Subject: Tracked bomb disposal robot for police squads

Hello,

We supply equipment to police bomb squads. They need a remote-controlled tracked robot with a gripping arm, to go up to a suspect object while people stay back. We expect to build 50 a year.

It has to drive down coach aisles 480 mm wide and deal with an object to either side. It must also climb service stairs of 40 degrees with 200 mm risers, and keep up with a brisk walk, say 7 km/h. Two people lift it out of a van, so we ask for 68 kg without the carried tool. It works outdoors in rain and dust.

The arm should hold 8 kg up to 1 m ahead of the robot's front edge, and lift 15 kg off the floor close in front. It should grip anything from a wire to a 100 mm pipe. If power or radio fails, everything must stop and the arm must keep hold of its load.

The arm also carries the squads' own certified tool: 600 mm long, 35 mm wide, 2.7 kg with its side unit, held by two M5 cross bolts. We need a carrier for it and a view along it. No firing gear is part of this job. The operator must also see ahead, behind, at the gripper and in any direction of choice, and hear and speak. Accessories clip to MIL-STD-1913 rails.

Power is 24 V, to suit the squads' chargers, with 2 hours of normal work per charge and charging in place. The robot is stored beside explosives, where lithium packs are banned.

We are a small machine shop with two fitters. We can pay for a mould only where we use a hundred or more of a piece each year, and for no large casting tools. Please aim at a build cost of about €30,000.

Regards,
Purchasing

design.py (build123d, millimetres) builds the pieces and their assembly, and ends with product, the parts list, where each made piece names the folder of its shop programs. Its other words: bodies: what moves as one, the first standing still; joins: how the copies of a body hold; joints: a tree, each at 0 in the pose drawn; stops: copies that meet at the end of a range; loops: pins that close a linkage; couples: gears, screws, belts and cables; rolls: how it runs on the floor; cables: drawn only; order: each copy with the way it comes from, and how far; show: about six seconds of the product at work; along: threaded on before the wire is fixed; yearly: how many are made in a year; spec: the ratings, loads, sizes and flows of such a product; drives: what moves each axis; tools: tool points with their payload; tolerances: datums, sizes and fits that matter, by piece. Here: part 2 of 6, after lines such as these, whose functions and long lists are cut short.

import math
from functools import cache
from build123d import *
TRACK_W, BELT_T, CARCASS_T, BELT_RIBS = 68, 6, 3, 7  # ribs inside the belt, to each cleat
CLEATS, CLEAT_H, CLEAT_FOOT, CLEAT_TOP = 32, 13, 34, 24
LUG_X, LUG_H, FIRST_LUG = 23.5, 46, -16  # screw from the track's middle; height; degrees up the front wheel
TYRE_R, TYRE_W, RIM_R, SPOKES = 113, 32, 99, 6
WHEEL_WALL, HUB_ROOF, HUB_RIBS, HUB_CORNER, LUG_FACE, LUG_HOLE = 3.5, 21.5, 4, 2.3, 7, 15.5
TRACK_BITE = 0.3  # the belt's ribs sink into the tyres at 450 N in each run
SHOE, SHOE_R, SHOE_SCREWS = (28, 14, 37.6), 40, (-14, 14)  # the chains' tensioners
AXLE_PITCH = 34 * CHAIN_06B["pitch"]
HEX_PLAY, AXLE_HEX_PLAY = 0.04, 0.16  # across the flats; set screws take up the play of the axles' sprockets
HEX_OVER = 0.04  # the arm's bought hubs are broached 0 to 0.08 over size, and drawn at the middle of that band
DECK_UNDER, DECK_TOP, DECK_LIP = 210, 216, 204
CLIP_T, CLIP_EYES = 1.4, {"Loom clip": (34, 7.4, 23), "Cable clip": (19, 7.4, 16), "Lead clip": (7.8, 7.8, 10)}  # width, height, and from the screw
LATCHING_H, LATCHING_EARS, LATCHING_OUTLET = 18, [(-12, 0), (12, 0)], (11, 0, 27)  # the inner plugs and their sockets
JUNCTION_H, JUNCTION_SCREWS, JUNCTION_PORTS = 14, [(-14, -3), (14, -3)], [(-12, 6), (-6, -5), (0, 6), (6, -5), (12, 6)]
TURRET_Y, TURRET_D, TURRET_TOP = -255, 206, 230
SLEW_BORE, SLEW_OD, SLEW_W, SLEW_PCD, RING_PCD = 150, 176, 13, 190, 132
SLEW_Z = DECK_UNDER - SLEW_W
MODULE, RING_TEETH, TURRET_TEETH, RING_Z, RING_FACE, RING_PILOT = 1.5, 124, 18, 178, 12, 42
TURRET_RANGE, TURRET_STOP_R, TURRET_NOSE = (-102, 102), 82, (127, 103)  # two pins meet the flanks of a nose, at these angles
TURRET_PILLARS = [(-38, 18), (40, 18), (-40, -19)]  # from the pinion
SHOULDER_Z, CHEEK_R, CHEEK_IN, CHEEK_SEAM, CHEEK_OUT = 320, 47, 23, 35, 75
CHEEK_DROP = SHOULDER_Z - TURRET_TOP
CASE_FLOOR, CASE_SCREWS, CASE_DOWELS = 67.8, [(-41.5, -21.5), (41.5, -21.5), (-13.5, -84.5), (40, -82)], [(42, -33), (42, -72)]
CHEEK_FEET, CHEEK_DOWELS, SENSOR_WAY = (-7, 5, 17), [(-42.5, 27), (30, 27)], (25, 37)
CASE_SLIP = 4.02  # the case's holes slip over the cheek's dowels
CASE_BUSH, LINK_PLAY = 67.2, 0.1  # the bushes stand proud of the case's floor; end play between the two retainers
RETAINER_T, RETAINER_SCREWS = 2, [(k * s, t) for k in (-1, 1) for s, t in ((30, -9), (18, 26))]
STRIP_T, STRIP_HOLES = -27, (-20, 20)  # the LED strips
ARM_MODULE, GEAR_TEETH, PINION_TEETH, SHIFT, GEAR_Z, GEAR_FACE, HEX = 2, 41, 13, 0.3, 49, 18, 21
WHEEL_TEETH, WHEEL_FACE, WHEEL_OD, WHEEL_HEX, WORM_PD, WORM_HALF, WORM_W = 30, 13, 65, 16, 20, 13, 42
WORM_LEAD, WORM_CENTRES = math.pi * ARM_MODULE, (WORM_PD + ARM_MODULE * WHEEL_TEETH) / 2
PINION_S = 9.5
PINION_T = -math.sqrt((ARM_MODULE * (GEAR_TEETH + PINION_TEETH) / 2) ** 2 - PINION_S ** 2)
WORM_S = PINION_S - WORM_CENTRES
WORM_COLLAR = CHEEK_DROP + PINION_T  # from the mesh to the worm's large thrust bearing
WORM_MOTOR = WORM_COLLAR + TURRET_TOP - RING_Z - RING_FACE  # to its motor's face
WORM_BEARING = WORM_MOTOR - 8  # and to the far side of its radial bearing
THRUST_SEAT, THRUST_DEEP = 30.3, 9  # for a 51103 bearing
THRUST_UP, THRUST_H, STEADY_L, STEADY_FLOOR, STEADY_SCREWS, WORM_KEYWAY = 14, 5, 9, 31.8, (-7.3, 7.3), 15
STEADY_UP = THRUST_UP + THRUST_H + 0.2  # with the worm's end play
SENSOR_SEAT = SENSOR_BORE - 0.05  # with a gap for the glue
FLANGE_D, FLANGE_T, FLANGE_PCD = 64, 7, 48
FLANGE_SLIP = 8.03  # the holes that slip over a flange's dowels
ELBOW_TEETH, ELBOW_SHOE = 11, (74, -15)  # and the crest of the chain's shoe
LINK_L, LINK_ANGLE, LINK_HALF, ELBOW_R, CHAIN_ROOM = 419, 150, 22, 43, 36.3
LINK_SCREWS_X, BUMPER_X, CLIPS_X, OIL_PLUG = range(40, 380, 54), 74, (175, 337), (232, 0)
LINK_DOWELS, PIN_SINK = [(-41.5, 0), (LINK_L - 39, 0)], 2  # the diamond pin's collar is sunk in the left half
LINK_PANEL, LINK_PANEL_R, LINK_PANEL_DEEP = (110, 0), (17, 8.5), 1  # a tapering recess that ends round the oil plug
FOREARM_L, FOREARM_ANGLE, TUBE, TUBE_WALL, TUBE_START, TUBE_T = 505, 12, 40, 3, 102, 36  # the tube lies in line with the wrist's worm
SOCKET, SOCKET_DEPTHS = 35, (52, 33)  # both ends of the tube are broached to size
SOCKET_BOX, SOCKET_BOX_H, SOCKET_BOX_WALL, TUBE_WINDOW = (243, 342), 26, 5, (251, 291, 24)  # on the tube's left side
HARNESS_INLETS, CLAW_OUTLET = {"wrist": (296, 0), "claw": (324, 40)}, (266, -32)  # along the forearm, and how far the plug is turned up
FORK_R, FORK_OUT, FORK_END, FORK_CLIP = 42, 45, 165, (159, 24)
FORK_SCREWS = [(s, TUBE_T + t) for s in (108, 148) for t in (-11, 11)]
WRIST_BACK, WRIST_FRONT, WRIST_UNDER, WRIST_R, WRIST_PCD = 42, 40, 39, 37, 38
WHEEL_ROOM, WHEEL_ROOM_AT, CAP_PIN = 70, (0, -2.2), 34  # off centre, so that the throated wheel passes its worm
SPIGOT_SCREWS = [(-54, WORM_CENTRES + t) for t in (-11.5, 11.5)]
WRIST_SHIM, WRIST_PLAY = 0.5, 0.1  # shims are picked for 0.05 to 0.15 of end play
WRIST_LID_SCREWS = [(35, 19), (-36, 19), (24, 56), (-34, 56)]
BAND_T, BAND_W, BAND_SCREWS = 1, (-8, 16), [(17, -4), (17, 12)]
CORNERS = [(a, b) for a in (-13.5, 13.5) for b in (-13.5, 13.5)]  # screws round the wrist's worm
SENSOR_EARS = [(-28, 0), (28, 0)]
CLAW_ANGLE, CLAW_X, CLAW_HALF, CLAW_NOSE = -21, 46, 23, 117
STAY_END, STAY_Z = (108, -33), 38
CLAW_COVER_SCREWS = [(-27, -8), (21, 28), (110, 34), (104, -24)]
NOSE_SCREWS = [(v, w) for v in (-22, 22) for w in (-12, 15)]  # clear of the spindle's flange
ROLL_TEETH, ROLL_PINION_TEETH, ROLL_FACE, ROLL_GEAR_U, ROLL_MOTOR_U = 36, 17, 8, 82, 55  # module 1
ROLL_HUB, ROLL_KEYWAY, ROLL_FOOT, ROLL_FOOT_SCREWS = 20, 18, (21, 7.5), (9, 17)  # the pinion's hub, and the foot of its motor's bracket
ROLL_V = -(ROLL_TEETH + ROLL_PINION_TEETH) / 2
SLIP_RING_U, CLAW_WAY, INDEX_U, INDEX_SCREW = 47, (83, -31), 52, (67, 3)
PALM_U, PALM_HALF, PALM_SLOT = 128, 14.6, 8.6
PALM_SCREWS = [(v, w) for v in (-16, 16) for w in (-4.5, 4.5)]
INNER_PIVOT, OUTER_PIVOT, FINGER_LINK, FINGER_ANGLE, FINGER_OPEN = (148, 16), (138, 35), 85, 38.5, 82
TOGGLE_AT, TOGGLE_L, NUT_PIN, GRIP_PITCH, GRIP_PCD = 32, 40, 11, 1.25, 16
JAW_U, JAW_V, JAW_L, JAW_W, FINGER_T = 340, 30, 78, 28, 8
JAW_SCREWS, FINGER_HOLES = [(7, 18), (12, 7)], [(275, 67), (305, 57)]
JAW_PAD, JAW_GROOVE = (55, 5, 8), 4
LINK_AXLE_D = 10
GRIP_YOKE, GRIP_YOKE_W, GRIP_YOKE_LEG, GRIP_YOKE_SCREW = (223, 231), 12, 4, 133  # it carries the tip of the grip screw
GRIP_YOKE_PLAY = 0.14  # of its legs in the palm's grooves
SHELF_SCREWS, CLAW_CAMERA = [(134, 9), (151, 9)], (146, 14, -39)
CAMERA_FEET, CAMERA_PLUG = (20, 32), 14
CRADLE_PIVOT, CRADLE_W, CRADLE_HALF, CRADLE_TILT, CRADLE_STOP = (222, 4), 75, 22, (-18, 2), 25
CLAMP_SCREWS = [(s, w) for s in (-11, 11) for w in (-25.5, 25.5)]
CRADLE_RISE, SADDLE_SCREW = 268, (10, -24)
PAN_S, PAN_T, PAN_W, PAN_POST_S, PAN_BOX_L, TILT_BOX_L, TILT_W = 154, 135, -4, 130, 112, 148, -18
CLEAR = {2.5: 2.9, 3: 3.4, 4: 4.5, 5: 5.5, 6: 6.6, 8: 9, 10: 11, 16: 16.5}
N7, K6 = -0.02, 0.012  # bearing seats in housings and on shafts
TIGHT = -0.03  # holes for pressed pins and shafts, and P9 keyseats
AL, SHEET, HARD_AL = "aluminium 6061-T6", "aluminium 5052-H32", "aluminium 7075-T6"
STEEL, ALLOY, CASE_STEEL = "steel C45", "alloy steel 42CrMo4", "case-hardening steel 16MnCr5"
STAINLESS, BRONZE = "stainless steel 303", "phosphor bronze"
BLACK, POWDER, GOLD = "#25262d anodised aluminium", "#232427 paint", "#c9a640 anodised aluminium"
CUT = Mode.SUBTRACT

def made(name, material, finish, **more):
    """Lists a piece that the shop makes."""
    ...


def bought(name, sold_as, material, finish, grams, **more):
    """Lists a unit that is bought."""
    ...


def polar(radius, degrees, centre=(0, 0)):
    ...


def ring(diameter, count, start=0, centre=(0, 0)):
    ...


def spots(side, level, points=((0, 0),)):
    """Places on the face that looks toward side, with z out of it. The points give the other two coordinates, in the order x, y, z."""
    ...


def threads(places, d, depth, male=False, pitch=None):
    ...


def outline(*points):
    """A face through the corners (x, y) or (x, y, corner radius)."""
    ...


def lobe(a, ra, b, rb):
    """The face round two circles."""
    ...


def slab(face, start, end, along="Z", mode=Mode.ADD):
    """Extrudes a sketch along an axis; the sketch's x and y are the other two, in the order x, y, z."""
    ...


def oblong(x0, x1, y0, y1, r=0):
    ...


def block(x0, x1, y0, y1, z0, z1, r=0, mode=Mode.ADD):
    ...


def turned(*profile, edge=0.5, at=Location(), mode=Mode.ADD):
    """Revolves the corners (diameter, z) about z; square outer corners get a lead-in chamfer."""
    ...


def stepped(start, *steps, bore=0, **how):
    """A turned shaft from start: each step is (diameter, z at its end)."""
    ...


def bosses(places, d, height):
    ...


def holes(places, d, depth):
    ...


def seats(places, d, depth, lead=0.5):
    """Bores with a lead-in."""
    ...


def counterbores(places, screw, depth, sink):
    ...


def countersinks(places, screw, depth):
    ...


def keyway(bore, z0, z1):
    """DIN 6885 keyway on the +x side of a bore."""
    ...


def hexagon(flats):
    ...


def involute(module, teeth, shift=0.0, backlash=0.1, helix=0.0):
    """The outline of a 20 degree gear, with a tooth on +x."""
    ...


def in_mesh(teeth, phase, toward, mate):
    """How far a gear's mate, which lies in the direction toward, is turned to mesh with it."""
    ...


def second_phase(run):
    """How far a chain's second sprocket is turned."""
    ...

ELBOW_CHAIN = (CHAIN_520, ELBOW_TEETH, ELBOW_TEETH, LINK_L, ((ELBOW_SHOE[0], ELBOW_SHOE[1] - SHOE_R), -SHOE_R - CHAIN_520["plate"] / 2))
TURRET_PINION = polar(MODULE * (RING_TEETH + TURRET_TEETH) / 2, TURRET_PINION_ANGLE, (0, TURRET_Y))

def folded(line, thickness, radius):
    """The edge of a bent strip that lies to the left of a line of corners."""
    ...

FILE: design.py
@made("Tyre", "rubber NR", "#74777d rubber")
def make_tyre():
    half = TYRE_W / 2
    rings = [(r + out, half - 0.5 * (not out)) for r in (RIM_R + 2.5, RIM_R + 6) for out in (-0.8, 0, 0.8)]
    wall = [(RIM_R - 0.3, half), *rings, (TYRE_R + TRACK_BITE, half, 6)]
    with BuildPart() as tyre:
        revolve(Plane.XZ * outline(*[(r, -z, *radius) for r, z, *radius in wall], *wall[::-1], (RIM_R, 0)), Axis.Z)
    return tyre.part


def on_track(cleats):
    """The place on the belt's outside that lies so many cleats on from the first lug: x along the belt, y outward."""
    r = TYRE_R + BELT_T
    half = 2 * AXLE_PITCH + math.pi * r
    turn, run = divmod(math.radians(90 + FIRST_LUG) * r + cleats * 2 * half / CLEATS, half)
    wrap = min(run, math.pi * r)
    return Rot(0, 0, 180 * turn) * Pos(AXLE_PITCH - (run - wrap), 0) * Rot(0, 0, math.degrees(wrap / r) - 180) * Pos(0, r)


LUG_SPOTS = [on_track(k) * Rot(0, turn, 0) * Pos(0, 0, LUG_X) for k in range(0, CLEATS, 2) for turn in (0, 180)]


@cache
def track_moulding():
    cleat = outline((-CLEAT_FOOT / 2, -2), (CLEAT_FOOT / 2, -2), (CLEAT_TOP / 2, CLEAT_H, 3), (-CLEAT_TOP / 2, CLEAT_H, 3))
    with BuildPart() as track:
        with BuildSketch():
            SlotCenterToCenter(2 * AXLE_PITCH, 2 * (TYRE_R + BELT_T))
            add([on_track(k + 0.5) * cleat for k in range(CLEATS)])
            SlotCenterToCenter(2 * AXLE_PITCH, 2 * (TYRE_R + CARCASS_T), mode=CUT)
        extrude(amount=TRACK_W / 2, both=True)
    return track.part


LUG_HOLES = [place * Rot(-90, 0, 0) for place in LUG_SPOTS]


@made("Track", "rubber NR", "#55565a rubber")
def make_track():
    with BuildPart() as track:  # the tread, vulcanised onto its carcass
        add(track_moulding())
        holes(LUG_HOLES, 6.2, BELT_T + 1)
    return track.part


def plain_carcass():
    with BuildPart() as belt:
        with BuildSketch():
            SlotCenterToCenter(2 * AXLE_PITCH, 2 * (TYRE_R + CARCASS_T))
            SlotCenterToCenter(2 * AXLE_PITCH, 2 * TYRE_R, mode=CUT)
        extrude(amount=TRACK_W / 2, both=True)
    return belt.part


@bought("Track carcass", "endless belt 68 x 3 x 2005, two polyester plies, 250 N/mm, ribbed grip face inside", "rubber NR", "#55565a rubber", 440)
def make_track_carcass():
    groove = outline((-2, -BELT_T - 0.5), (2, -BELT_T - 0.5), (0, 1 - BELT_T))
    with BuildPart() as belt:  # the ribs drain water from under the tyres; the lugs' holes are drilled with the tread's
        add(plain_carcass())
        extrude([on_track((k + 0.5) / BELT_RIBS) * groove for k in range(CLEATS * BELT_RIBS)], TRACK_W / 2, both=True, mode=CUT)
        holes(LUG_HOLES, 6.2, BELT_T + 1)
    return belt.part


def lug_core_pin():
    with BuildPart() as pin:
        turned((0, -LUG_HOLE), (4.7, -LUG_HOLE), (5, 0), (5.7, 31), (0, 31), edge=0, at=spots("+Y", 0)[0])
    return pin.part


@cache
def lug_moulding():
    with BuildPart() as lug:  # z runs outward from its screw
        extrude(Pos(0, 0, LUG_FACE) * outline((-13, 0), (-13, -6), (-10, -LUG_H, 9.5), (10, -LUG_H, 9.5), (13, -6), (13, 0)), -LUG_FACE - 6.5, taper=0.6)
        extrude(Pos(0, 0, -6.5) * oblong(-4.5, 4.5, 6 - LUG_H, -19, 4), 16, taper=1, mode=CUT)
        for x in (-9.6, 6):  # coring
            extrude(Pos(0, 0, -6.5) * oblong(x, x + 3.6, -24, -3, 1), 10, taper=1, mode=CUT)
        slab(outline((-12, -7), (-22, 2.5, 8), (-LUG_H - 1, 3), (-LUG_H - 1, -7)), -14, 14, "X", CUT)  # leads the tyre in
        add(lug_core_pin(), mode=CUT)
    return lug.part


@made("Guide lug", "PA6-GF30", "#2c2d31 plastic")
def make_guide_lug():
    with BuildPart() as lug:
        add(lug_moulding())
        holes(spots("+Y", 0), 6, LUG_HOLE)
    return lug.part


# ---------------------------------------------------------------- Turret

def on_disc(points):
    """Where points (s, w) under both cheeks lie on the disc. The cheeks are alike, one turned half round."""
    return [(-k * w, -k * s) for k in (1, -1) for s, w in points]


WORMS_AT, SENSOR_WAYS = on_disc([(WORM_S, WORM_W)]), on_disc([SENSOR_WAY])
CHEEK_BOLTS = on_disc([(s, (CHEEK_IN + CHEEK_SEAM) / 2) for s in CHEEK_FEET])
MICROPHONE_AT, RING_SCREWS, RING_DOWEL = (-6, -28), ring(RING_PCD, 6, -6), polar(RING_PCD / 2, 84)
TURRET_JUNCTION = spots("-Z", RING_FACE, [(0, 46)])[0]  # on the ring gear


@made("Turret disc", AL, BLACK)
def make_turret_disc():
    under = SLEW_Z + 0.2  # the ring gear clamps the bearing
    top, thick = lambda points: spots("+Z", TURRET_TOP, points), TURRET_TOP - under
    with BuildPart() as disc:
        stepped(under, (SLEW_BORE + 2 * K6, DECK_UNDER), (SLEW_BORE + 8, DECK_TOP + 1), (TURRET_D, TURRET_TOP), bore=30, edge=1)
        seats(spots("-Z", under), RING_PILOT, 3.5)  # centres the ring gear
        seats(top(WORMS_AT), THRUST_SEAT, THRUST_DEEP)
        seats(spots("-Z", under, WORMS_AT), 30 + N7, SHOULDER_Z + PINION_T - WORM_BEARING + 7 - under)  # 6903 bearings
        holes(top(WORMS_AT), 23, thick)
        counterbores(spots("-Z", under, CHEEK_BOLTS), 6, thick, thick - 20)
        holes(top(on_disc(CHEEK_DOWELS)), 4 + TIGHT, 10)
        holes(spots("-Z", under, RING_SCREWS), 6, 19)
        holes(spots("-Z", under, [RING_DOWEL]), 6 + TIGHT, 11)
        holes(top([MICROPHONE_AT]), 8, thick)
        holes(top(SENSOR_WAYS), 9, thick)
    return disc.part


@made("Turret seal", "felt", "black felt")
def make_turret_seal():
    with BuildPart() as seal:  # oiled, and squeezed to 1 under the disc
        stepped(0, (SLEW_OD + 1, 1.5), bore=SLEW_BORE + 8.4, edge=0)
    return seal.part


@made("Slewing housing", AL, "aluminium")
def make_slewing_housing():
    with BuildPart() as housing:
        turned((SLEW_OD - 8, -5), (204, -5), (204, SLEW_W), (SLEW_OD + 2 * N7, SLEW_W), (SLEW_OD + 2 * N7, 0), (SLEW_OD - 8, 0))
        holes(spots("+Z", SLEW_W, ring(SLEW_PCD, 8, 22.5)), 5, SLEW_W + 5)
    return housing.part


PIN_HALF = math.degrees(math.asin(4 / TURRET_STOP_R))
TURRET_PINS = [polar(TURRET_STOP_R, flank - end - math.copysign(PIN_HALF, end)) for flank, end in zip(TURRET_NOSE, TURRET_RANGE)]


@made("Ring gear", HARD_AL, "#6b6a62 anodised aluminium")
def make_ring_gear():
    top = SLEW_Z - RING_Z
    with BuildPart() as gear:  # it also carries the shoulder's and the elbow's motors
        slab(involute(MODULE, RING_TEETH), 0, RING_FACE)
        stepped(RING_FACE, (SLEW_BORE + 8, top), edge=0)
        stepped(RING_FACE, (RING_PILOT - 0.06, top + 3))
        holes(spots("-Z", 0), 148, RING_FACE)
        holes(spots("-Z", 0), 30, top + 3)
        holes(spots("+Z", top, WORMS_AT), 22.1, top)
        holes(spots("+Z", top, [MICROPHONE_AT] + SENSOR_WAYS), 9, top)
        holes(spots("+Z", top, RING_SCREWS), CLEAR[6], top)
        holes(spots("+Z", top, [RING_DOWEL]), 6, top)
        holes(spots("-Z", 0, TURRET_PINS), 8 + TIGHT, 9.5)
        holes([TURRET_JUNCTION * Pos(*p) for p in JUNCTION_SCREWS], 3, top)
        countersinks(spots("+Z", top, [p for at in WORMS_AT for p in ring(35, 4, 45, at)]), 4, top)
    return gear.part


@made("Turret pinion", STEEL, "steel")
def make_turret_pinion():
    with BuildPart() as pinion:  # slid over the motor's key and bonded with retaining compound, so no press force goes through the gearbox
        slab(involute(MODULE, TURRET_TEETH), 0, RING_FACE)
        seats(spots("-Z", 0), 10, RING_FACE)
        keyway(10, 0, RING_FACE)
    return pinion.part


@made("Turret motor plate", SHEET, "aluminium")
def make_turret_motor_plate():
    axis = (-TURRET_PINION[0], TURRET_Y - TURRET_PINION[1])
    nose = [polar(TURRET_STOP_R + out, TURRET_NOSE[k], axis) for k, out in ((0, 9), (0, -4), (1, -4), (1, 9))]
    with BuildPart() as plate:  # its nose stops the turret at both ends
        slab(outline((-49, -28, 8), (-18, -28), *nose, (49, 10, 8), (49, 28, 8), (-49, 28, 8)), 0, 5)
        holes(spots("+Z", 5), 18.3, 5)
        holes(spots("+Z", 5, TURRET_PILLARS), 5, 5)
        countersinks(spots("+Z", 5, ring(36, 3, 90)), 4, 5)
    return plate.part


# ---------------------------------------------------------------- Shoulder

def cheek_outline():
    return outline((-CHEEK_R, -CHEEK_DROP), (CHEEK_R, -CHEEK_DROP), (CHEEK_R, CHEEK_R, CHEEK_R), (-CHEEK_R, CHEEK_R, CHEEK_R))


STEADY_AT = [(WORM_S + s, PINION_T + STEADY_UP + 4) for s in STEADY_SCREWS]
GREASE_PLUG = spots("-Z", CHEEK_IN, [(WORM_S + 4, 14 - CHEEK_DROP)])


def steady_outline(foot, play=0):
    return outline((-11 - play, foot), (11 + play, foot), (11 + play, STEADY_L, 4.5), (-11 - play, STEADY_L, 4.5))


@made("Cheek plate", AL, BLACK)
def make_cheek_plate():
    thick, middle = CHEEK_SEAM - CHEEK_IN, (CHEEK_IN + CHEEK_SEAM) / 2
    out = lambda points: spots("+Z", CHEEK_SEAM, points)
    with BuildPart() as plate:
        slab(cheek_outline(), CHEEK_IN, CHEEK_SEAM)
        slab(Pos(WORM_S, PINION_T + STEADY_UP) * steady_outline(-CHEEK_DROP, 0.04), STEADY_FLOOR, CHEEK_SEAM, mode=CUT)  # locates the steady and takes its thrust
        block(WORM_S - 7, WORM_S + 7, -CHEEK_DROP - 10, PINION_T + STEADY_UP - 1, WORM_W - 12.5, CHEEK_SEAM, 4.5, CUT)  # room for the worm
        slab(lobe((SENSOR_WAY[0], -16), 2.25, (SENSOR_WAY[0], -CHEEK_DROP - 5), 2.25), CHEEK_SEAM - 3, CHEEK_SEAM, mode=CUT)  # for the sensor's lead
        seats(spots("-Z", CHEEK_IN), 47 + N7, thick)  # 6005 bearing, pressed in to its retainer
        holes(out([(PINION_S, PINION_T)]), 21, 0.5)
        seats(spots("+Z", CHEEK_SEAM - 0.5, [(PINION_S, PINION_T)]), 14, 9)
        holes(out(CASE_SCREWS + RETAINER_SCREWS) + GREASE_PLUG, 4, thick)
        holes(out(CASE_DOWELS), 4 + TIGHT, thick)
        holes(out(SENSOR_EARS), 3, thick)
        countersinks(spots("-Z", CHEEK_IN, STEADY_AT), 4, thick)
        holes(spots("-Y", -CHEEK_DROP, [(s, middle) for s in CHEEK_FEET]), 6, 20)
        holes(spots("-Y", -CHEEK_DROP, CHEEK_DOWELS), 4.02, 9)
        for side, level in (("+X", CHEEK_R), ("-X", -CHEEK_R)):
            holes(spots(side, level, [(STRIP_T + t, middle) for t in STRIP_HOLES]), 3, 6.5)
    return plate.part


@made("Bearing retainer", "stainless steel 304", "stainless steel")
def make_bearing_retainer():
    with BuildPart() as retainer:  # takes the arm's side load from the bearing's outer ring; open below for the worm wheel
        slab(outline((-38, -14, 3), (38, -14, 3), (38, 38, 38), (-38, 38, 38)), 0, RETAINER_T)
        holes(spots("+Z", RETAINER_T), 42, RETAINER_T)
        block(-18, 18, -14, 0, 0, RETAINER_T, mode=CUT)
        holes(spots("+Z", RETAINER_T, RETAINER_SCREWS), CLEAR[4], RETAINER_T)
        holes(spots("+Z", RETAINER_T, SENSOR_EARS), CLEAR[3], RETAINER_T)
    return retainer.part


@made("Gear case", AL, BLACK)
def make_gear_case():
    with BuildPart() as case:
        slab(cheek_outline(), CHEEK_SEAM, CHEEK_OUT)
        fillet(case.edges().group_by(Axis.Z)[-1].sort_by(Axis.Y)[1:], 3)
        with BuildSketch(Plane.XY.offset(CHEEK_SEAM)):  # room for gear, worm wheel and worm, packed with grease
            Circle(43.2)
            with Locations((PINION_S, PINION_T)):
                Circle(WHEEL_OD / 2 + 1.2)
            add(oblong(WORM_S - 12.7, WORM_S + 12.7, -CHEEK_DROP - 10, PINION_T + STEADY_UP + STEADY_L + 0.6, 5.2))
        extrude(amount=CASE_FLOOR - CHEEK_SEAM, mode=CUT)
        for at, bush in (((0, 0), 23), ((PINION_S, PINION_T), 14)):
            seats(spots("-Z", CASE_FLOOR, [at]), bush, CASE_BUSH + 6 - CASE_FLOOR)
        counterbores(spots("+Z", CHEEK_OUT, CASE_SCREWS), 4, CHEEK_OUT - CHEEK_SEAM, 6)
        holes(spots("-Z", CHEEK_SEAM, CASE_DOWELS), CASE_SLIP, 10)
    return case.part


# Seats and journals (diameter, from, to), ground after hardening
WORM_SEATS = [(17 + K6, 6 - WORM_MOTOR, -WORM_COLLAR), (7.96, THRUST_UP, STEADY_UP + STEADY_L - 0.4)]
PINION_SEATS = [(11.97, CHEEK_SEAM - 8.5, WORM_W - WHEEL_FACE / 2), (11.97, CASE_BUSH - 0.2, CASE_BUSH + 5.5)]
WORM_SOCKET = 10.1  # the motor's shaft floats in it and drives by its key alone


@cache
def worm_blank():
    (seat, seat_from, seat_to), (journal, journal_from, journal_to) = WORM_SEATS
    with BuildPart() as blank:
        stepped(seat_from, (seat, seat_to), (24, -28), (14, -WORM_HALF), (WORM_PD + 2 * ARM_MODULE, WORM_HALF), (14, journal_from), (journal, journal_to))
        holes(spots("-Z", seat_from), WORM_SOCKET, 20)
    return blank.part


def worm_gap(radius):
    """The width between two turns of the thread, with backlash."""
    return WORM_LEAD / 2 + 0.1 + (2 * radius - WORM_PD) * math.tan(math.radians(20))


@made("Worm", ALLOY, "steel")
def make_worm():
    root, tip = WORM_PD / 2 - 1.25 * ARM_MODULE, WORM_PD / 2 + 1.1 * ARM_MODULE
    gap = Plane.XZ * outline(*[(r, side * worm_gap(r) / 2) for r, side in ((root, -1), (tip, -1), (tip, 1), (root, 1))])
    turn = Solid.sweep(gap, Edge.make_helix(WORM_LEAD, WORM_LEAD, WORM_PD / 2), is_frenet=True)
    with BuildPart() as worm:  # one start, right hand, with a thrust bearing for each direction
        add(worm_blank())
        keyway(10, 6 - WORM_MOTOR, 6 - WORM_MOTOR + WORM_KEYWAY)
        for k in range(-3, 3):
            add(Pos(0, 0, k * WORM_LEAD) * turn, mode=CUT, clean=False)
    return worm.part


def wheel_gap(z):
    """The gap that the worm's thread rolls out of its wheel, in the section at z."""
    worm_r, wheel_r, flank = WORM_PD / 2, WORM_CENTRES - WORM_PD / 2, math.tan(math.radians(20))
    crest, rim, sides = math.sqrt((worm_r + ARM_MODULE) ** 2 - z ** 2), WORM_CENTRES - WHEEL_OD / 2, []  # from the worm's axis
    for side in (-1, 1):
        points = []
        for y in (crest, (crest + rim) / 2, rim):
            radius = math.hypot(y, z)
            along = side * (WORM_LEAD / 4 + 0.05 - (radius - worm_r) * flank) + WORM_LEAD * math.atan2(z, y) / math.tau
            slope = -side * flank * y / radius - WORM_LEAD / math.tau * z / radius ** 2
            contact = (worm_r - y) / slope
            points.append(Vector(WORM_CENTRES - y, contact).rotate(Axis.Z, math.degrees((along - contact) / wheel_r)))
        root = points[0].normalized() * (WORM_CENTRES - crest - 0.2 * ARM_MODULE)
        sides.append(Wire([Edge.make_line(root, points[0]), Edge.make_spline(points, parameters=[0, 0.5, 1])]))
    return Pos(0, 0, z) * Wire([*sides[0].edges(), Edge.make_line(sides[0] @ 1, sides[1] @ 1), *sides[1].edges(), Edge.make_line(sides[1] @ 0, sides[0] @ 0)])


@bought("Worm wheel", "throated worm wheel, module 2, 30 teeth, for a one-start worm at 40 centres, hexagon bore 16", "aluminium bronze CuAl10Ni", "bronze", 260)
def make_worm_wheel():
    half = WHEEL_FACE / 2
    gap = Solid.make_loft([wheel_gap(k * (half + 0.1) / 2) for k in range(-2, 3)])
    with BuildPart() as wheel:
        Cylinder(WHEEL_OD / 2, WHEEL_FACE)
        Torus(WORM_CENTRES, WORM_PD / 2 - ARM_MODULE, mode=CUT)
        add([Rot(0, 0, 360 * (k + 0.5) / WHEEL_TEETH) * gap for k in range(WHEEL_TEETH)], mode=CUT, clean=False)
        slab(hexagon(WHEEL_HEX + HEX_OVER), -half, half, mode=CUT)
    return wheel.part


@made("Worm steady", BRONZE, "bronze")
def make_worm_steady():
    back, front = STEADY_FLOOR - WORM_W, WHEEL_FACE / 2
    with BuildPart() as steady:  # the worm's upper journal, and the seat of its small thrust bearing
        slab(steady_outline(0), back, front)
        seats(spots("-Y", 0), 8, STEADY_L)
        holes(spots("-Z", back, [(s, 4) for s in STEADY_SCREWS]), 4, front - back)
    return steady.part


@made("Pinion shaft", CASE_STEEL, "steel")
def make_pinion_shaft():
    (journal, start, wheel_from), (_, teeth_to, end) = PINION_SEATS
    teeth_from = wheel_from + WHEEL_FACE
    with BuildPart() as shaft:
        stepped(start, (journal, wheel_from), (18, teeth_from + 2), (journal, end))
        flats(wheel_from, teeth_from, WHEEL_HEX)
        slab(involute(ARM_MODULE, PINION_TEETH, SHIFT), teeth_from, teeth_to)
    return shaft.part


@made("Output gear", CASE_STEEL, "steel")
def make_output_gear():
    with BuildPart() as gear:
        slab(involute(ARM_MODULE, GEAR_TEETH, -SHIFT), 0, GEAR_FACE)
        slab(hexagon(HEX), 0, GEAR_FACE, mode=CUT)
        holes(spots("+Z", GEAR_FACE, ring(50, 6, 30)), 13, GEAR_FACE)
    return gear.part


def flats(z0, z1, size=HEX, play=HEX_PLAY):
    """Mills a shaft to its driving hexagon."""
    slab(oblong(-15, 15, -15, 15) - hexagon(size - play), z0, z1, mode=CUT)


FLANGE_SCREWS, FLANGE_DOWELS = ring(FLANGE_PCD, 6), ring(FLANGE_PCD, 3, 30)  # the dowels carry the torque


@made("Shoulder shaft", ALLOY, "zinc steel")
def make_shoulder_shaft():
    with BuildPart() as shaft:
        stepped(LINK_HALF - FLANGE_T, (FLANGE_D - 0.04, LINK_HALF), (30, CHEEK_IN), (25 + K6, GEAR_Z + GEAR_FACE), (19.97, CASE_BUSH + 5.5))
        flats(CHEEK_SEAM, GEAR_Z + GEAR_FACE)
        holes(spots("+Z", LINK_HALF, FLANGE_SCREWS), 6, FLANGE_T)
        holes(spots("+Z", LINK_HALF, FLANGE_DOWELS), 8 + TIGHT, FLANGE_T)
    return shaft.part


@made("Sprocket shaft", ALLOY, "zinc steel")
def make_sprocket_shaft():
    with BuildPart() as shaft:
        stepped(-14.5, (19.97, -8.8), (25 + K6, LINK_HALF), (30, CHEEK_IN - LINK_PLAY), (25 + K6, GEAR_Z + GEAR_FACE), (19.97, CASE_BUSH + 5.5))
        flats(CHEEK_SEAM, GEAR_Z + GEAR_FACE)
        flats(-8.8, 8.8)
    return shaft.part


@made("Elbow shaft", ALLOY, "zinc steel")
def make_elbow_shaft():
    with BuildPart() as shaft:
        stepped(-CHEEK_IN - FLANGE_T, (FLANGE_D - 0.04, -CHEEK_IN), (30, -LINK_HALF), (25 + K6, 10), (20 + K6, LINK_HALF), (19.97, 36))
        flats(-8.8, 10)
        holes(spots("+Z", -CHEEK_IN, FLANGE_SCREWS), 6, FLANGE_T)
        holes(spots("+Z", -CHEEK_IN, FLANGE_DOWELS), 8 + TIGHT, FLANGE_T)
    return shaft.part


def sleeve(bore, outside, length, edge=0.3):
    with BuildPart() as part:
        stepped(0, (outside, length), bore=bore, edge=edge)
    return part.part


def sensor_sleeve_blank():
    return sleeve(HEX - 0.2, SENSOR_SEAT, GEAR_Z - CHEEK_SEAM, 0.5)


@made("Sensor sleeve", STAINLESS, "stainless steel")
def make_sensor_sleeve():
    with BuildPart() as part:  # driven by the shaft's hexagon, and bonded into the sensor's rotor
        add(sensor_sleeve_blank())
        slab(hexagon(HEX), 0, GEAR_Z - CHEEK_SEAM, mode=CUT)
    return part.part


# ---------------------------------------------------------------- Lower link and forearm

LINK_TAPER = math.asin((CHEEK_R - ELBOW_R) / LINK_L)


def link_edge(x):
    return CHEEK_R / math.cos(LINK_TAPER) - x * math.tan(LINK_TAPER)


def on_link_edge(x, side, z):
    """A place on the link's underside (1) or back (-1)."""
    return Pos(x, side * link_edge(x), z) * Rot(0, 0, -side * math.degrees(LINK_TAPER)) * Rot(-90 * side, 0, 0)


LINK_SCREWS = [(x, side * (link_edge(x) - 3.7)) for x in LINK_SCREWS_X for side in (-1, 1)]
BUMPER_SPOT, CLIP_SPOTS = on_link_edge(BUMPER_X, -1, -6), [on_link_edge(x, 1, -CLIP_EYES["Cable clip"][2]) for x in CLIPS_X]


SHOE_HEADS = [spots("+Y", 41, [(ELBOW_SHOE[0], z)])[0] for z in SHOE_SCREWS]  # two screws draw the shoe into the chain
SHOE_LOCK = (ELBOW_SHOE[0], ELBOW_SHOE[1] - 3)  # and a set screw locks it


def link_shell(side, wall):
    """Half of the chain case, open at z = 0."""
    across, head = lambda depth: sorted((0, side * depth)), SHOE_HEADS[side > 0]
    slab(lobe((0, 0), CHEEK_R, (LINK_L, 0), ELBOW_R), *across(LINK_HALF))
    slab(lobe((0, 0), CHAIN_ROOM, (LINK_L, 0), CHAIN_ROOM), *across(9), mode=CUT)
    for start, end, left in ((ELBOW_SHOE[0] - 15, ELBOW_SHOE[0] + 15, 3), (ELBOW_SHOE[0] + 19, LINK_DOWELS[1][0] - 8, wall)):  # the first pocket guides the shoe
        block(start, end, -CHAIN_ROOM, CHAIN_ROOM, *across(LINK_HALF - left), 10.5, CUT)
    bosses(spots("+Z", across(9)[0], LINK_DOWELS[1:]), 12, 9)  # between the chain's runs
    counterbores([head * Pos(0, 0, 6)], 5, 16, 6)

@made("Right link half", AL, BLACK)
def make_right_link_half():
    with BuildPart() as half:
        link_shell(1, 3 + LINK_PANEL_DEEP)
        slab(lobe(LINK_PANEL, LINK_PANEL_R[0], OIL_PLUG, LINK_PANEL_R[1]), LINK_HALF - LINK_PANEL_DEEP, LINK_HALF, mode=CUT)
        seats(spots("-Z", 0, LINK_DOWELS), 5.02, LINK_HALF)  # a dowel and a diamond pin keep the bearings of both halves in line
        seats(spots("+Z", LINK_HALF), FLANGE_D, FLANGE_T)
        holes(spots("+Z", LINK_HALF), 23, LINK_HALF)
        countersinks(spots("-Z", 9, FLANGE_SCREWS), 6, 6)
        holes(spots("-Z", 9, FLANGE_DOWELS), FLANGE_SLIP, 6)
        seats(spots("+Z", LINK_HALF, [(LINK_L, 0)]), 42 + N7, 12)  # 6004 bearing
        holes(spots("+Z", LINK_HALF, [(LINK_L, 0)]), 37, LINK_HALF)
        for x, y in LINK_SCREWS:  # scallops for the screws' heads
            slab(lobe((x, y), 4.2, (x, 2 * y), 4.2), LINK_HALF - 7, LINK_HALF, mode=CUT)
        holes(spots("+Z", LINK_HALF, LINK_SCREWS), CLEAR[4], LINK_HALF)
        holes(spots("+Z", LINK_HALF - LINK_PANEL_DEEP, [OIL_PLUG]), 5, 3)
    return half.part


@made("Left link half", AL, BLACK)
def make_left_link_half():
    ends = spots("-Z", -LINK_HALF, [(0, 0), (LINK_L, 0)])
    with BuildPart() as half:
        link_shell(-1, 3)
        holes(spots("+Z", 0, LINK_DOWELS[1:]), 8, PIN_SINK)
        holes(spots("+Z", 0, LINK_DOWELS[1:]), 5 + TIGHT, LINK_HALF)
        seats(spots("+Z", 0, LINK_DOWELS[:1]), 5 + TIGHT, LINK_HALF)
        seats(ends, 47 + N7, 12)  # 6005 bearings
        holes(ends, 42, LINK_HALF)
        holes(spots("+Z", 0, LINK_SCREWS), 4, 15)
        holes(spots("-Z", -LINK_HALF, [SHOE_LOCK]), 4, 3)
        holes([BUMPER_SPOT, *CLIP_SPOTS], 5, 12)
    return half.part


@made("Chain shoe", "acetal (POM)", "white plastic")
def make_chain_shoe():
    half, height, width = SHOE[0] / 2, *SHOE[1:]
    drop = math.sqrt(SHOE_R ** 2 - half ** 2) - SHOE_R
    with BuildPart() as shoe:  # the chain's plates slide over its crest
        with BuildSketch():
            with BuildLine():
                crest = ThreePointArc((half, drop), (0, 0), (-half, drop))
                Polyline(crest @ 1, (-half, -height), (half, -height), crest @ 0)
            make_face()
        extrude(amount=width / 2, both=True)
        holes(spots("-Y", -height, [(0, z) for z in SHOE_SCREWS]), 5, height)
    return shoe.part


ELBOW_PHASE = second_phase(ELBOW_CHAIN)
FLANGE_TURN = Rot(0, 0, LINK_ANGLE + ELBOW_PHASE - FOREARM_ANGLE)
FLANGE_SPOTS = [FLANGE_TURN * place for place in spots("-Z", -FORK_OUT, FLANGE_SCREWS)]


def fork(side, *pocket):
    across = lambda a, b: sorted((side * a, side * b))
    low, high = TUBE_T - TUBE / 2, TUBE_T + TUBE / 2
    with BuildPart() as plate:
        with BuildSketch() as sketch:
            with BuildLine():
                heel = ThreePointArc(polar(FORK_R, 100), (-FORK_R, 0), polar(FORK_R, -70))
                Polyline(heel @ 1, (FORK_END, low - 1), (FORK_END, high), (77, high), heel @ 0)
            make_face()
        slab(sketch.face(), *across(CHEEK_IN, FORK_OUT))
        fillet(plate.edges().group_by(Axis.Z)[-(side > 0)], 2)
        block(TUBE_START, FORK_END, low, high, *across(TUBE / 2, CHEEK_IN))  # pad for the tube
        slab(outline(*pocket, (98, -3, 7), (98, 50, 7), (77, 50)), *across(CHEEK_IN, FORK_OUT - 4), mode=CUT)
        block(117, 139, low + 2, high - 6, *across(TUBE / 2, FORK_OUT - 4), 7, CUT)
        counterbores(spots("+Z" if side > 0 else "-Z", side * FORK_OUT, FORK_SCREWS), 6, FORK_OUT - TUBE / 2, 10)
    return plate.part


@made("Right fork plate", AL, BLACK)
def make_right_fork_plate():
    with BuildPart() as plate:
        add(fork(1, (20, 40, 7), (20, -31, 7)))
        slab(outline((-17, 30, 7), (-34, 12, 12), (-34, -12, 12), (-17, -30, 7)), CHEEK_IN, FORK_OUT - 4, mode=CUT)
        seats(spots("-Z", CHEEK_IN), 20, 15)
    return plate.part


@made("Left fork plate", AL, BLACK)
def make_left_fork_plate():
    with BuildPart() as plate:
        add(fork(-1, (38, 43, 7), (38, -25, 7)))
        seats(spots("+Z", -CHEEK_IN), FLANGE_D, FLANGE_T)
        counterbores(FLANGE_SPOTS, 6, FORK_OUT - CHEEK_IN, 6)
        holes([FLANGE_TURN * place for place in spots("-Z", -FORK_OUT, FLANGE_DOWELS)], FLANGE_SLIP, FORK_OUT - CHEEK_IN)
        holes(spots("-Z", -FORK_OUT, [FORK_CLIP]), 5, 9)
    return plate.part


TUBE_END, SPIGOT = FOREARM_L - WRIST_BACK, (SOCKET - 0.05) / 2
TUBE_BROACHED = [(TUBE_START, TUBE_START + SOCKET_DEPTHS[0]), (TUBE_END - SOCKET_DEPTHS[1], TUBE_END)]
SOCKET_BOX_OUT = -TUBE / 2 - SOCKET_BOX_H
SOCKET_BOX_SCREWS = [(s, TUBE_T + t) for s in (SOCKET_BOX[0] + 4, SOCKET_BOX[1] - 4) for t in (-13.5, 13.5)]
HARNESS_SPOTS = {**{name: spots("-Z", SOCKET_BOX_OUT, [(s, TUBE_T)])[0] * Rot(0, 0, 180 + turn) for name, (s, turn) in HARNESS_INLETS.items()},
                 "outlet": spots("+Y", TUBE_T + TUBE / 2, [CLAW_OUTLET])[0] * Rot(0, 0, -90)}
SENSOR_SOCKET = spots("+X", SOCKET_BOX[1], [(TUBE_T, CLAW_OUTLET[1])])[0]
MOTOR_SOCKET = Pos(sum(TUBE_WINDOW[:2]) / 2, TUBE_T, SOCKET_BOX_OUT + SOCKET_BOX_WALL) * Rot(0, 0, 180)
HEAD_JUNCTION = spots("-X", TUBE_START, [(TUBE_T, 0)])[0] * Rot(0, 0, -90)


@made("Forearm tube", AL, BLACK)
def make_forearm_tube():
    square = lambda size: oblong(TUBE_T - size / 2, TUBE_T + size / 2, -size / 2, size / 2)
    with BuildPart() as tube:
        slab(square(TUBE) - square(TUBE - 2 * TUBE_WALL), TUBE_START, TUBE_END, "X")
        for start, end in TUBE_BROACHED:
            slab(square(SOCKET), start, end, "X", CUT)
        holes(spots("+Z", TUBE / 2, FORK_SCREWS), CLEAR[6], TUBE)
        holes(spots("+Z", TUBE / 2, [(FOREARM_L + s, TUBE_T - WORM_CENTRES + t) for s, t in SPIGOT_SCREWS]), CLEAR[5], TUBE)
        holes(spots("+Y", TUBE_T + TUBE / 2, [(PAN_POST_S, PAN_W)]), CLEAR[8], TUBE_WALL)
        start, end, height = TUBE_WINDOW  # the wrist motor's plug is drawn out here
        block(start, end, TUBE_T - height / 2, TUBE_T + height / 2, -TUBE / 2, TUBE_WALL - TUBE / 2, 8, CUT)
        holes(spots("-Z", -TUBE / 2, SOCKET_BOX_SCREWS), 3, TUBE_WALL)
    return tube.part


@made("Socket box", AL, BLACK, threads=threads(HARNESS_SPOTS.values(), 16, SOCKET_BOX_WALL, pitch=0.75) + threads([SENSOR_SOCKET], 12, 8))
def make_socket_box():
    (start, end), inside = SOCKET_BOX, TUBE / 2 - SOCKET_BOX_WALL
    with BuildPart() as box:  # its sockets are screwed in and wired on the bench; it then shuts the tube's window
        block(start, end, TUBE_T - TUBE / 2, TUBE_T + TUBE / 2, SOCKET_BOX_OUT, -TUBE / 2, 3)
        block(start + 8, end - 8, TUBE_T - inside, TUBE_T + inside, SOCKET_BOX_OUT + SOCKET_BOX_WALL, -TUBE / 2, 5.2, CUT)
        holes(HARNESS_SPOTS.values(), 16, SOCKET_BOX_WALL)  # M16 x 0.75
        holes([SENSOR_SOCKET], 12, 8)  # M12 x 1.5
        holes([MOTOR_SOCKET * Pos(*p) for p in LATCHING_EARS], 3, SOCKET_BOX_WALL)
        holes(spots("-Z", SOCKET_BOX_OUT, SOCKET_BOX_SCREWS), CLEAR[3], SOCKET_BOX_H)
    return box.part


@made("Tube plug", AL, BLACK)
def make_tube_plug():
    with BuildPart() as plug:
        block(TUBE_START, TUBE_BROACHED[0][1] - 0.5, TUBE_T - SPIGOT, TUBE_T + SPIGOT, -SPIGOT, SPIGOT, 1)
        holes(spots("+Z", SPIGOT, FORK_SCREWS), 6, 2 * SPIGOT)
        holes(spots("+Y", TUBE_T + SPIGOT, [(PAN_POST_S, PAN_W)]), 8, 2 * SPIGOT)
        holes([HEAD_JUNCTION * Pos(*p) for p in JUNCTION_SCREWS], 3, 9)
    return plug.part


# ---------------------------------------------------------------- Wrist

def wrist_outline():
    top = WORM_CENTRES + TUBE / 2
    return outline((-WRIST_BACK, top), (-WRIST_BACK, -WRIST_UNDER, WRIST_R), (WRIST_FRONT, -WRIST_UNDER, WRIST_R), (WRIST_FRONT, top))


SPIGOT_SPOTS = spots("+Z", TUBE / 2, SPIGOT_SCREWS) + spots("-Z", -TUBE / 2, SPIGOT_SCREWS)


@made("Wrist case", AL, BLACK)
def make_wrist_case():
    rear, worm = 4 - WORM_MOTOR, [(WORM_CENTRES, 0)]
    with BuildPart() as case:
        slab(wrist_outline(), -SPIGOT, TUBE / 2)
        block(rear, 1 - WRIST_BACK, WORM_CENTRES - SPIGOT, WORM_CENTRES + SPIGOT, -SPIGOT, SPIGOT, 0.8)  # plugs into the tube
        seats(spots("-Z", -SPIGOT, [WHEEL_ROOM_AT]), WHEEL_ROOM, SPIGOT + 10)
        seats(spots("+Z", TUBE / 2), 28, 7 + WRIST_PLAY)  # H7: the outer ring of the 6902 bearing slides in it
        holes(spots("+Z", TUBE / 2), 24, 10)
        seats(spots("+X", WRIST_FRONT, worm), THRUST_SEAT, WRIST_FRONT + WORM_COLLAR + THRUST_DEEP)
        seats(spots("-X", rear, worm), 30 + N7, 7 - WORM_BEARING - rear)  # 6903 bearing
        holes(spots("-X", rear, worm), 23, -rear - WORM_COLLAR)
        holes(spots("-X", rear, [(WORM_CENTRES + a, b) for a, b in CORNERS]), 3, 9)
        holes(spots("+Z", TUBE / 2, [(CAP_PIN, WORM_CENTRES)]), 5 + TIGHT, TUBE)
        holes(spots("-Z", -SPIGOT, WRIST_LID_SCREWS) + spots("+Z", TUBE / 2, SENSOR_EARS) + spots("+X", WRIST_FRONT, BAND_SCREWS), 3, 7.5)
        holes(SPIGOT_SPOTS, 5, 12.5)
    return case.part


@made("Wrist lid", AL, BLACK)
def make_wrist_lid():
    with BuildPart() as lid:
        slab(wrist_outline(), -TUBE / 2, -SPIGOT)
        bosses(spots("+Z", -SPIGOT, [WHEEL_ROOM_AT]), WHEEL_ROOM - 0.05, SPIGOT - 12)
        seats(spots("-Z", -TUBE / 2), 32 + N7, 7)  # 6804 bearing
        holes(spots("-Z", -TUBE / 2), 28, 8)
        holes(spots("-Z", -TUBE / 2, WRIST_LID_SCREWS), CLEAR[3], 4)
    return lid.part


@made("Wrist cap", AL, BLACK)
def make_wrist_cap():
    with BuildPart() as cap:  # carries the worm's front bush and its small thrust bearing
        stepped(STEADY_UP, (24, STEADY_UP + 4), (THRUST_SEAT - 0.04, WRIST_FRONT), edge=0.3)
        holes(spots("-Z", STEADY_UP), 10, STEADY_L + 0.5)
        holes(spots("+Y", THRUST_SEAT / 2, [(0, CAP_PIN)]), 5, THRUST_SEAT)
    return cap.part


BAND_LINE = [(WRIST_FRONT, 21), (WRIST_FRONT, -WRIST_UNDER), (-2, -WRIST_UNDER)]


@made("Wrist band", "stainless steel 304", "stainless steel")
def make_wrist_band():
    with BuildPart() as band:  # takes the scrapes on the wrist's nose; its x lies across the arm
        slab(folded(BAND_LINE, BAND_T, WRIST_R), *BAND_W, "X")
        holes(spots("+Y", WRIST_FRONT + BAND_T, [(w, t) for t, w in BAND_SCREWS]), CLEAR[3], BAND_T)
    return band.part


@made("Wrist motor plate", AL, "aluminium")
def make_wrist_motor_plate():
    with BuildPart() as plate:
        block(-16.4, 16.4, -16.4, 16.4, 0, 4, 2)
        holes(spots("+Z", 4), 16.1, 4)
        holes(spots("+Z", 4, CORNERS), CLEAR[3], 4)
        countersinks(spots("+Z", 4, ring(25, 4)), 3, 4)
    return plate.part


@made("Wrist shaft", ALLOY, "zinc steel")
def make_wrist_shaft():
    with BuildPart() as shaft:
        stepped(-27, (49.96, -21), (23.5, -20), (20 + K6, -WHEEL_FACE / 2), (18, WHEEL_FACE / 2 - 0.2), (15 + K6, STAY_Z - 0.3))
        flats(-WHEEL_FACE / 2, WHEEL_FACE / 2, WHEEL_HEX)
        holes(spots("+Z", STAY_Z - 0.3), 6, 17)
        holes(spots("-Z", -27, ring(WRIST_PCD, 4, 45)), 5, 6)
    return shaft.part


@made("Wrist spacer", STAINLESS, "stainless steel")
def make_wrist_spacer():
    return sleeve(15.1, 19, TUBE / 2 - 7 - WHEEL_FACE / 2 - WRIST_SHIM)


@made("Wrist hub", STAINLESS, "stainless steel")
def make_wrist_hub():
    with BuildPart() as hub:  # clamped by the stay's screw, and bonded into the sensor's rotor
        stepped(TUBE / 2, (19, TUBE / 2 + 1), (SENSOR_SEAT, STAY_Z), bore=15.1)
    return hub.part


STAY_CLIPS = [Rot(0, 0, math.degrees(math.atan2(STAY_END[1], STAY_END[0]))) * Pos(u, v, 4) for u, v in ((20, 2), (70, -4))]


@made("Wrist stay", AL, BLACK)
def make_wrist_stay():
    with BuildPart() as stay:
        slab(lobe((0, 0), 13, STAY_END, 9), 0, 4)
        holes(spots("+Z", 4, [(0, 0), STAY_END]), CLEAR[6], 4)
        holes(STAY_CLIPS, 4, 4)
    return stay.part


@made("Stay rod", AL, BLACK)
def make_stay_rod():
    return sleeve(CLEAR[6], 17, STAY_Z + CLAW_X - CLAW_HALF, 0.5)


# ---------------------------------------------------------------- Claw

def claw_outline():
    return outline((-32, -43, 30), (CLAW_NOSE, -43), (CLAW_NOSE, 42), (-32, 27, 25))


BRACKET_SCREWS = [(ROLL_MOTOR_U + u, ROLL_V) for u in ROLL_FOOT_SCREWS]


@made("Claw body", AL, BLACK)
def make_claw_body():
    lid, front = 3 - CLAW_HALF, spots("+X", CLAW_NOSE)
    side = lambda points: spots("+Z", CLAW_HALF, points)
    with BuildPart() as body:
        slab(claw_outline(), lid, CLAW_HALF)
        slab(outline((-22, -22, 6), (-4, -40, 6), (91, -40, 5.2), (91, 24, 5.2), (-22, 24, 12)), lid, 13, mode=CUT)
        slab(outline((28, -40, 5.2), (91, -40, 5.2), (91, 22, 1), (104, 22, 5.2), (104, 37.5, 5.2), (28, 30, 5.2)), lid, 19.5, mode=CUT)
        seats(front, 37 + N7, 24)  # two 6805 bearings
        holes(front, 33, 28)
        seats(spots("+X", CLAW_NOSE, [(ROLL_V, 0)]), 6.02, 28)  # for the roll pinion's pin
        seats(side([(0, 0)]), 50, 4)
        countersinks(spots("-Z", 13, ring(WRIST_PCD, 4, 45)), 5, 6)
        holes(side([STAY_END]), 6, 15)
        holes(side([CLAW_WAY]), 10, 4)
        holes(side(BRACKET_SCREWS), CLEAR[4], 4)
        countersinks(side([(SLIP_RING_U - 6, 0)]), 3, 4)
        holes(side([INDEX_SCREW]), CLEAR[3], 4)
        holes(spots("-Z", lid, CLAW_COVER_SCREWS) + spots("+X", CLAW_NOSE, NOSE_SCREWS), 3, 8)
    return body.part


@made("Claw cover", AL, BLACK)
def make_claw_cover():
    with BuildPart() as cover:
        slab(claw_outline(), 0, 3)
        holes(spots("+Z", 3, CLAW_COVER_SCREWS), CLEAR[3], 3)
    return cover.part


@made("Claw nose", AL, BLACK)
def make_claw_nose():
    with BuildPart() as nose:  # keeps the spindle's bearings in
        block(-43, 42, -CLAW_HALF, CLAW_HALF, 0, 3, 2)
        holes(spots("+Z", 3), 33, 3)
        countersinks(spots("+Z", 3, NOSE_SCREWS), 3, 3)
    return nose.part


@made("Bearing spacer", AL, "aluminium")
def make_bearing_spacer():
    return sleeve(33, 36.9, 10)


DOG_SPOTS = [Rot(0, 0, turn) * spots("-Y", -17.1, [(0, -4.5)])[0] for turn in (-40, 0, 40)]  # the roll gear's screws reach through the spindle's wall
INDEX_MAGNET = spots("+Y", 12.6, [(0, INDEX_U)])[0]  # marks the roll's zero


@made("Claw spindle", STAINLESS, "stainless steel")
def make_claw_spindle():
    back = SLIP_RING_U + 1
    with BuildPart() as spindle:  # the grip motor lies inside it
        turned((8, back), (25 + K6, back), (25 + K6, CLAW_NOSE), (28.5, CLAW_NOSE), (28.5, PALM_U - 7), (42, PALM_U - 7), (42, PALM_U), (22.2, PALM_U), (22.2, back + 8), (8, back + 8))
        holes(spots("+Z", PALM_U, PALM_SCREWS), 4, 7)
        holes([Pos(0, 0, ROLL_GEAR_U) * place for place in DOG_SPOTS], 3.55, 7)
        holes([INDEX_MAGNET], 4.1, 2.3)
        holes(spots("-Y", -21, [(0, PALM_U - 3.5)]), 3, 12)  # way for the claw camera's flat lead
    return spindle.part


@made("Roll gear", STEEL, "steel")
def make_roll_gear():
    with BuildPart() as gear:  # bonded to the spindle with retaining compound
        stepped(-9, (33, 2), (28.5, 11))
        slab(involute(1, ROLL_TEETH), 0, ROLL_FACE)
        seats(spots("+Z", 11), 25.05, 20, 0.3)
        holes(DOG_SPOTS, 5, 7)
    return gear.part


@made("Roll pinion", STEEL, "steel")
def make_roll_pinion():
    with BuildPart() as pinion:  # a bush under its teeth runs on a pin in the claw body, so the motor's shaft passes torque alone
        stepped(-ROLL_HUB, (14, 2))
        slab(Rot(0, 0, in_mesh(ROLL_TEETH, 0, 180, ROLL_PINION_TEETH)) * involute(1, ROLL_PINION_TEETH), 0, ROLL_FACE)
        seats(spots("+Z", ROLL_FACE), 8, ROLL_FACE + ROLL_HUB, 0.3)
        keyway(8, -ROLL_HUB, ROLL_KEYWAY - ROLL_HUB)
        holes(spots("-Y", -7, [(0, -ROLL_HUB / 2)]), 3, 6)
    return pinion.part


@made("Roll bracket", AL, "aluminium")
def make_roll_bracket():
    length, thick = ROLL_FOOT
    with BuildPart() as bracket:  # holds the motor against its own torque: 280 N on each M4 at a stall
        block(-12.5, 12.5, -13, 19.5, 0, 6)
        block(-12.5, 12.5, 19.5 - thick, 19.5, 0, length)
        seats(spots("-Z", 0), 10.1, 6, 0.3)
        countersinks(spots("+Z", 6, ring(19, 4, 45)), 3, 6)
        holes(spots("+Y", 19.5, [(0, u) for u in ROLL_FOOT_SCREWS]), 4, thick)
    return bracket.part


def both(point):
    return [point, (point[0], -point[1])]


GRIP_YOKE_SPOTS = spots("+Z", PALM_HALF, [(GRIP_YOKE_SCREW, 0)]) + spots("-Z", -PALM_HALF, [(GRIP_YOKE_SCREW, 0)])


@made("Palm", HARD_AL, BLACK)
def make_palm():
    floor = lambda points: spots("+X", PALM_U + 10, points)
    with BuildPart() as palm:
        slab(outline((PALM_U, -43), (146, -43, 7), (157, -20, 8), (157, 20, 8), (146, 43, 7), (PALM_U, 43)), -PALM_HALF, PALM_HALF)
        slab(oblong(PALM_U - 1, 160, -45, 45) - oblong(PALM_U - 1, PALM_U + 10, -24, 24), -PALM_SLOT, PALM_SLOT, mode=CUT)
        holes(spots("+Z", PALM_HALF, both(INNER_PIVOT)), 5 + TIGHT, 2 * PALM_HALF)
        holes(spots("+Z", PALM_HALF, both(OUTER_PIVOT)), LINK_AXLE_D, 2 * PALM_HALF)
        holes(floor([(0, 0)]), CLEAR[8], 10)
        counterbores(floor(PALM_SCREWS), 4, 10, 4.5)
        counterbores(floor(ring(GRIP_PCD, 2)), 2.5, 10, 4)
        holes(spots("-Z", -PALM_HALF, SHELF_SCREWS), 4, 8)
        for side in (-1, 1):  # grooves for the yoke's legs
            block(PALM_U, 160, -GRIP_YOKE_W / 2, GRIP_YOKE_W / 2, *sorted((side * (PALM_HALF - GRIP_YOKE_LEG), side * PALM_HALF)), mode=CUT)
        holes(GRIP_YOKE_SPOTS, 3, PALM_HALF)
    return palm.part


@made("Grip yoke", HARD_AL, BLACK)
def make_grip_yoke():
    (back, front), inside, half = GRIP_YOKE, PALM_HALF - GRIP_YOKE_LEG + 0.02, (GRIP_YOKE_W - GRIP_YOKE_PLAY) / 2
    leg = [(back, inside, 2.2), (PALM_U + 0.5, inside), (PALM_U + 0.5, PALM_HALF), (front, PALM_HALF, 4)]
    with BuildPart() as yoke:  # leads an uneven load on the jaws from the screw's tip back into the palm
        slab(outline(*leg, *[(u, -w, *radius) for u, w, *radius in leg[::-1]]), -half, half, "Y")
        holes(spots("+X", front), 8, front - back)
        countersinks(GRIP_YOKE_SPOTS, 3, GRIP_YOKE_LEG)
    return yoke.part


@made("Grip nut", BRONZE, "bronze")
def make_grip_nut():
    with BuildPart() as nut:
        block(-6, 6, -NUT_PIN - 6, NUT_PIN + 6, -8, 8, 4)
        for side in (-1, 1):  # forks for the toggles
            block(-6, 6, *sorted((side * 5.5, side * 20)), -FINGER_T / 2 - 0.15, FINGER_T / 2 + 0.15, mode=CUT)
        holes(spots("+Z", 8, both((0, NUT_PIN))), 5 + TIGHT, 16)
        holes(spots("+X", 6), 8, 12)
    return nut.part


@made("Toggle link", HARD_AL, BLACK)
def make_toggle_link():
    with BuildPart() as link:
        slab(lobe((0, 0), 5, (TOGGLE_L, 0), 5.5), -FINGER_T / 2, FINGER_T / 2)
        holes(spots("+Z", FINGER_T / 2, [(0, 0), (TOGGLE_L, 0)]), 5.05, FINGER_T)
    return link.part


@made("Inner link", HARD_AL, BLACK)
def make_inner_link():
    with BuildPart() as link:
        slab(lobe((0, 0), 6, (TOGGLE_AT, 0), 7.5), -2, 2)
        slab(lobe((TOGGLE_AT, 0), 7.5, (FINGER_LINK, 0), 6), -2, 2)
        holes(spots("+Z", 2), 5.05, 4)
        holes(spots("+Z", 2, [(TOGGLE_AT, 0), (FINGER_LINK, 0)]), 5 + TIGHT, 4)
    return link.part


@made("Outer link", HARD_AL, BLACK)
def make_outer_link():
    middle = FINGER_LINK / 2
    with BuildPart() as link:
        slab(outline((-6, -8, 6), (middle, 1, 90), (FINGER_LINK + 6, -8, 6), (FINGER_LINK + 9, 5, 6), (middle, 15, 100), (-9, 5, 6)), -2, 2)
        holes(spots("+Z", 2, [(0, 0), (FINGER_LINK, 0)]), 5.1, 4)
    return link.part


@made("Link axle", ALLOY, "zinc steel")
def make_link_axle():
    with BuildPart() as pin:
        stepped(-PALM_HALF - 0.2, (LINK_AXLE_D - 0.06, PALM_HALF + 0.2))
        holes(spots("+Z", PALM_HALF + 0.2) + spots("-Z", -PALM_HALF - 0.2), 5, 11)
    return pin.part


@made("Knuckle sleeve", STAINLESS, "stainless steel")
def make_knuckle_sleeve():
    return sleeve(LINK_AXLE_D, 13, PALM_HALF - FINGER_T / 2 + 0.1)


KNUCKLE, OUTER_KNUCKLE = polar(FINGER_LINK, FINGER_ANGLE, INNER_PIVOT), polar(FINGER_LINK, FINGER_ANGLE, OUTER_PIVOT)


@made("Finger", HARD_AL, BLACK)
def make_finger():
    u, v = JAW_U, JAW_V
    top = lambda points: spots("+Z", FINGER_T / 2, points)
    with BuildPart() as finger:
        slab(outline((190, 99, 7), (210, 61, 7), (248, 64, 30), (u - 16, v + 11, 10), (u - 3, v + 0.4),
                     (u + 18, v + 0.4), (u + 18, v + 23), (u, v + 26), (250, 86, 60)), -FINGER_T / 2, FINGER_T / 2)
        holes(top([KNUCKLE]), 5.05, FINGER_T)
        holes(top([OUTER_KNUCKLE]), LINK_AXLE_D, FINGER_T)
        holes(top([(u + a, v + b) for a, b in JAW_SCREWS] + FINGER_HOLES), 4.1, FINGER_T)
    return finger.part


@made("Jaw", HARD_AL, GOLD)
def make_jaw():
    slot = FINGER_T / 2 + 0.05
    with BuildPart() as jaw:
        slab(outline((0, 0), (JAW_L, 0), (JAW_L, 7, 2), (58, 8, 40), (16, 26, 10), (0, 26, 3)), -JAW_W / 2, JAW_W / 2)
        block(0, JAW_L, 0, JAW_GROOVE, -slot, slot, mode=CUT)
        slab(oblong(-10, 22, -slot, slot, 3.2), 0, 26, "Y", CUT)
        holes(spots("+Z", JAW_W / 2, JAW_SCREWS), 4.1, JAW_W / 2)
        holes(spots("-Z", -JAW_W / 2, JAW_SCREWS), 4, JAW_W / 2)
    return jaw.part


@made("Jaw pad", "rubber NBR", "black rubber")
def make_jaw_pad():
    length, thick, width = JAW_PAD
    with BuildPart() as pad:  # oil-proof; the upper jaw's two straddle the lower jaw's one, and cradle what is round
        block(-length, 0, -width / 2, width / 2, 0, thick)
    return pad.part


@made("Camera shelf", AL, BLACK)
def make_camera_shelf():
    u, v, w = CLAW_CAMERA
    with BuildPart() as shelf:
        slab(outline((PALM_U + 1, -PALM_HALF), (157, -PALM_HALF), (u + 39, w + 8, 6), (u + 39, w - 11, 6), (PALM_U + 1, w - 11)), 1, v, "Y")
        counterbores(spots("-Z", w - 11, SHELF_SCREWS), 4, 36, 11)
        holes(spots("+Y", v, [(u + x, w) for x in CAMERA_FEET]), CLEAR[4], v)
    return shelf.part


# ---------------------------------------------------------------- Tool cradle

@made("Clamp saddle", AL, "aluminium")
def make_clamp_saddle():
    s, t = CRADLE_PIVOT
    with BuildPart() as saddle:
        block(s - 17, s + 17, t - 16, TUBE_T - 1, -31, 31)
        block(s - 17, s + 17, TUBE_T - TUBE / 2, TUBE_T, -TUBE / 2, TUBE / 2, mode=CUT)
        holes(spots("+Z", 31, [CRADLE_PIVOT]), 16, 36)
        holes(spots("+Z", 31, [(s, t + CRADLE_STOP)]), 6 + TIGHT, 11)
        holes(spots("+Y", TUBE_T - 1, [(s + a, b) for a, b in CLAMP_SCREWS]), 5, 15)
        holes(spots("+X", s + 17, [SADDLE_SCREW]), 6, 16)  # for an accessory
    return saddle.part


@made("Clamp cap", AL, BLACK)
def make_clamp_cap():
    s, top = CRADLE_PIVOT[0], TUBE_T + TUBE / 2 + 8
    with BuildPart() as cap:
        block(s - 17, s + 17, TUBE_T + 1, top, -31, 31)
        block(s - 17, s + 17, TUBE_T, TUBE_T + TUBE / 2, -TUBE / 2, TUBE / 2, mode=CUT)
        holes(spots("+Y", top, [(s + a, b) for a, b in CLAMP_SCREWS]), CLEAR[5], 30)
    return cap.part


@made("Pivot collar", STAINLESS, "stainless steel")
def make_pivot_collar():
    return sleeve(CLEAR[16], 40, 14, 1)
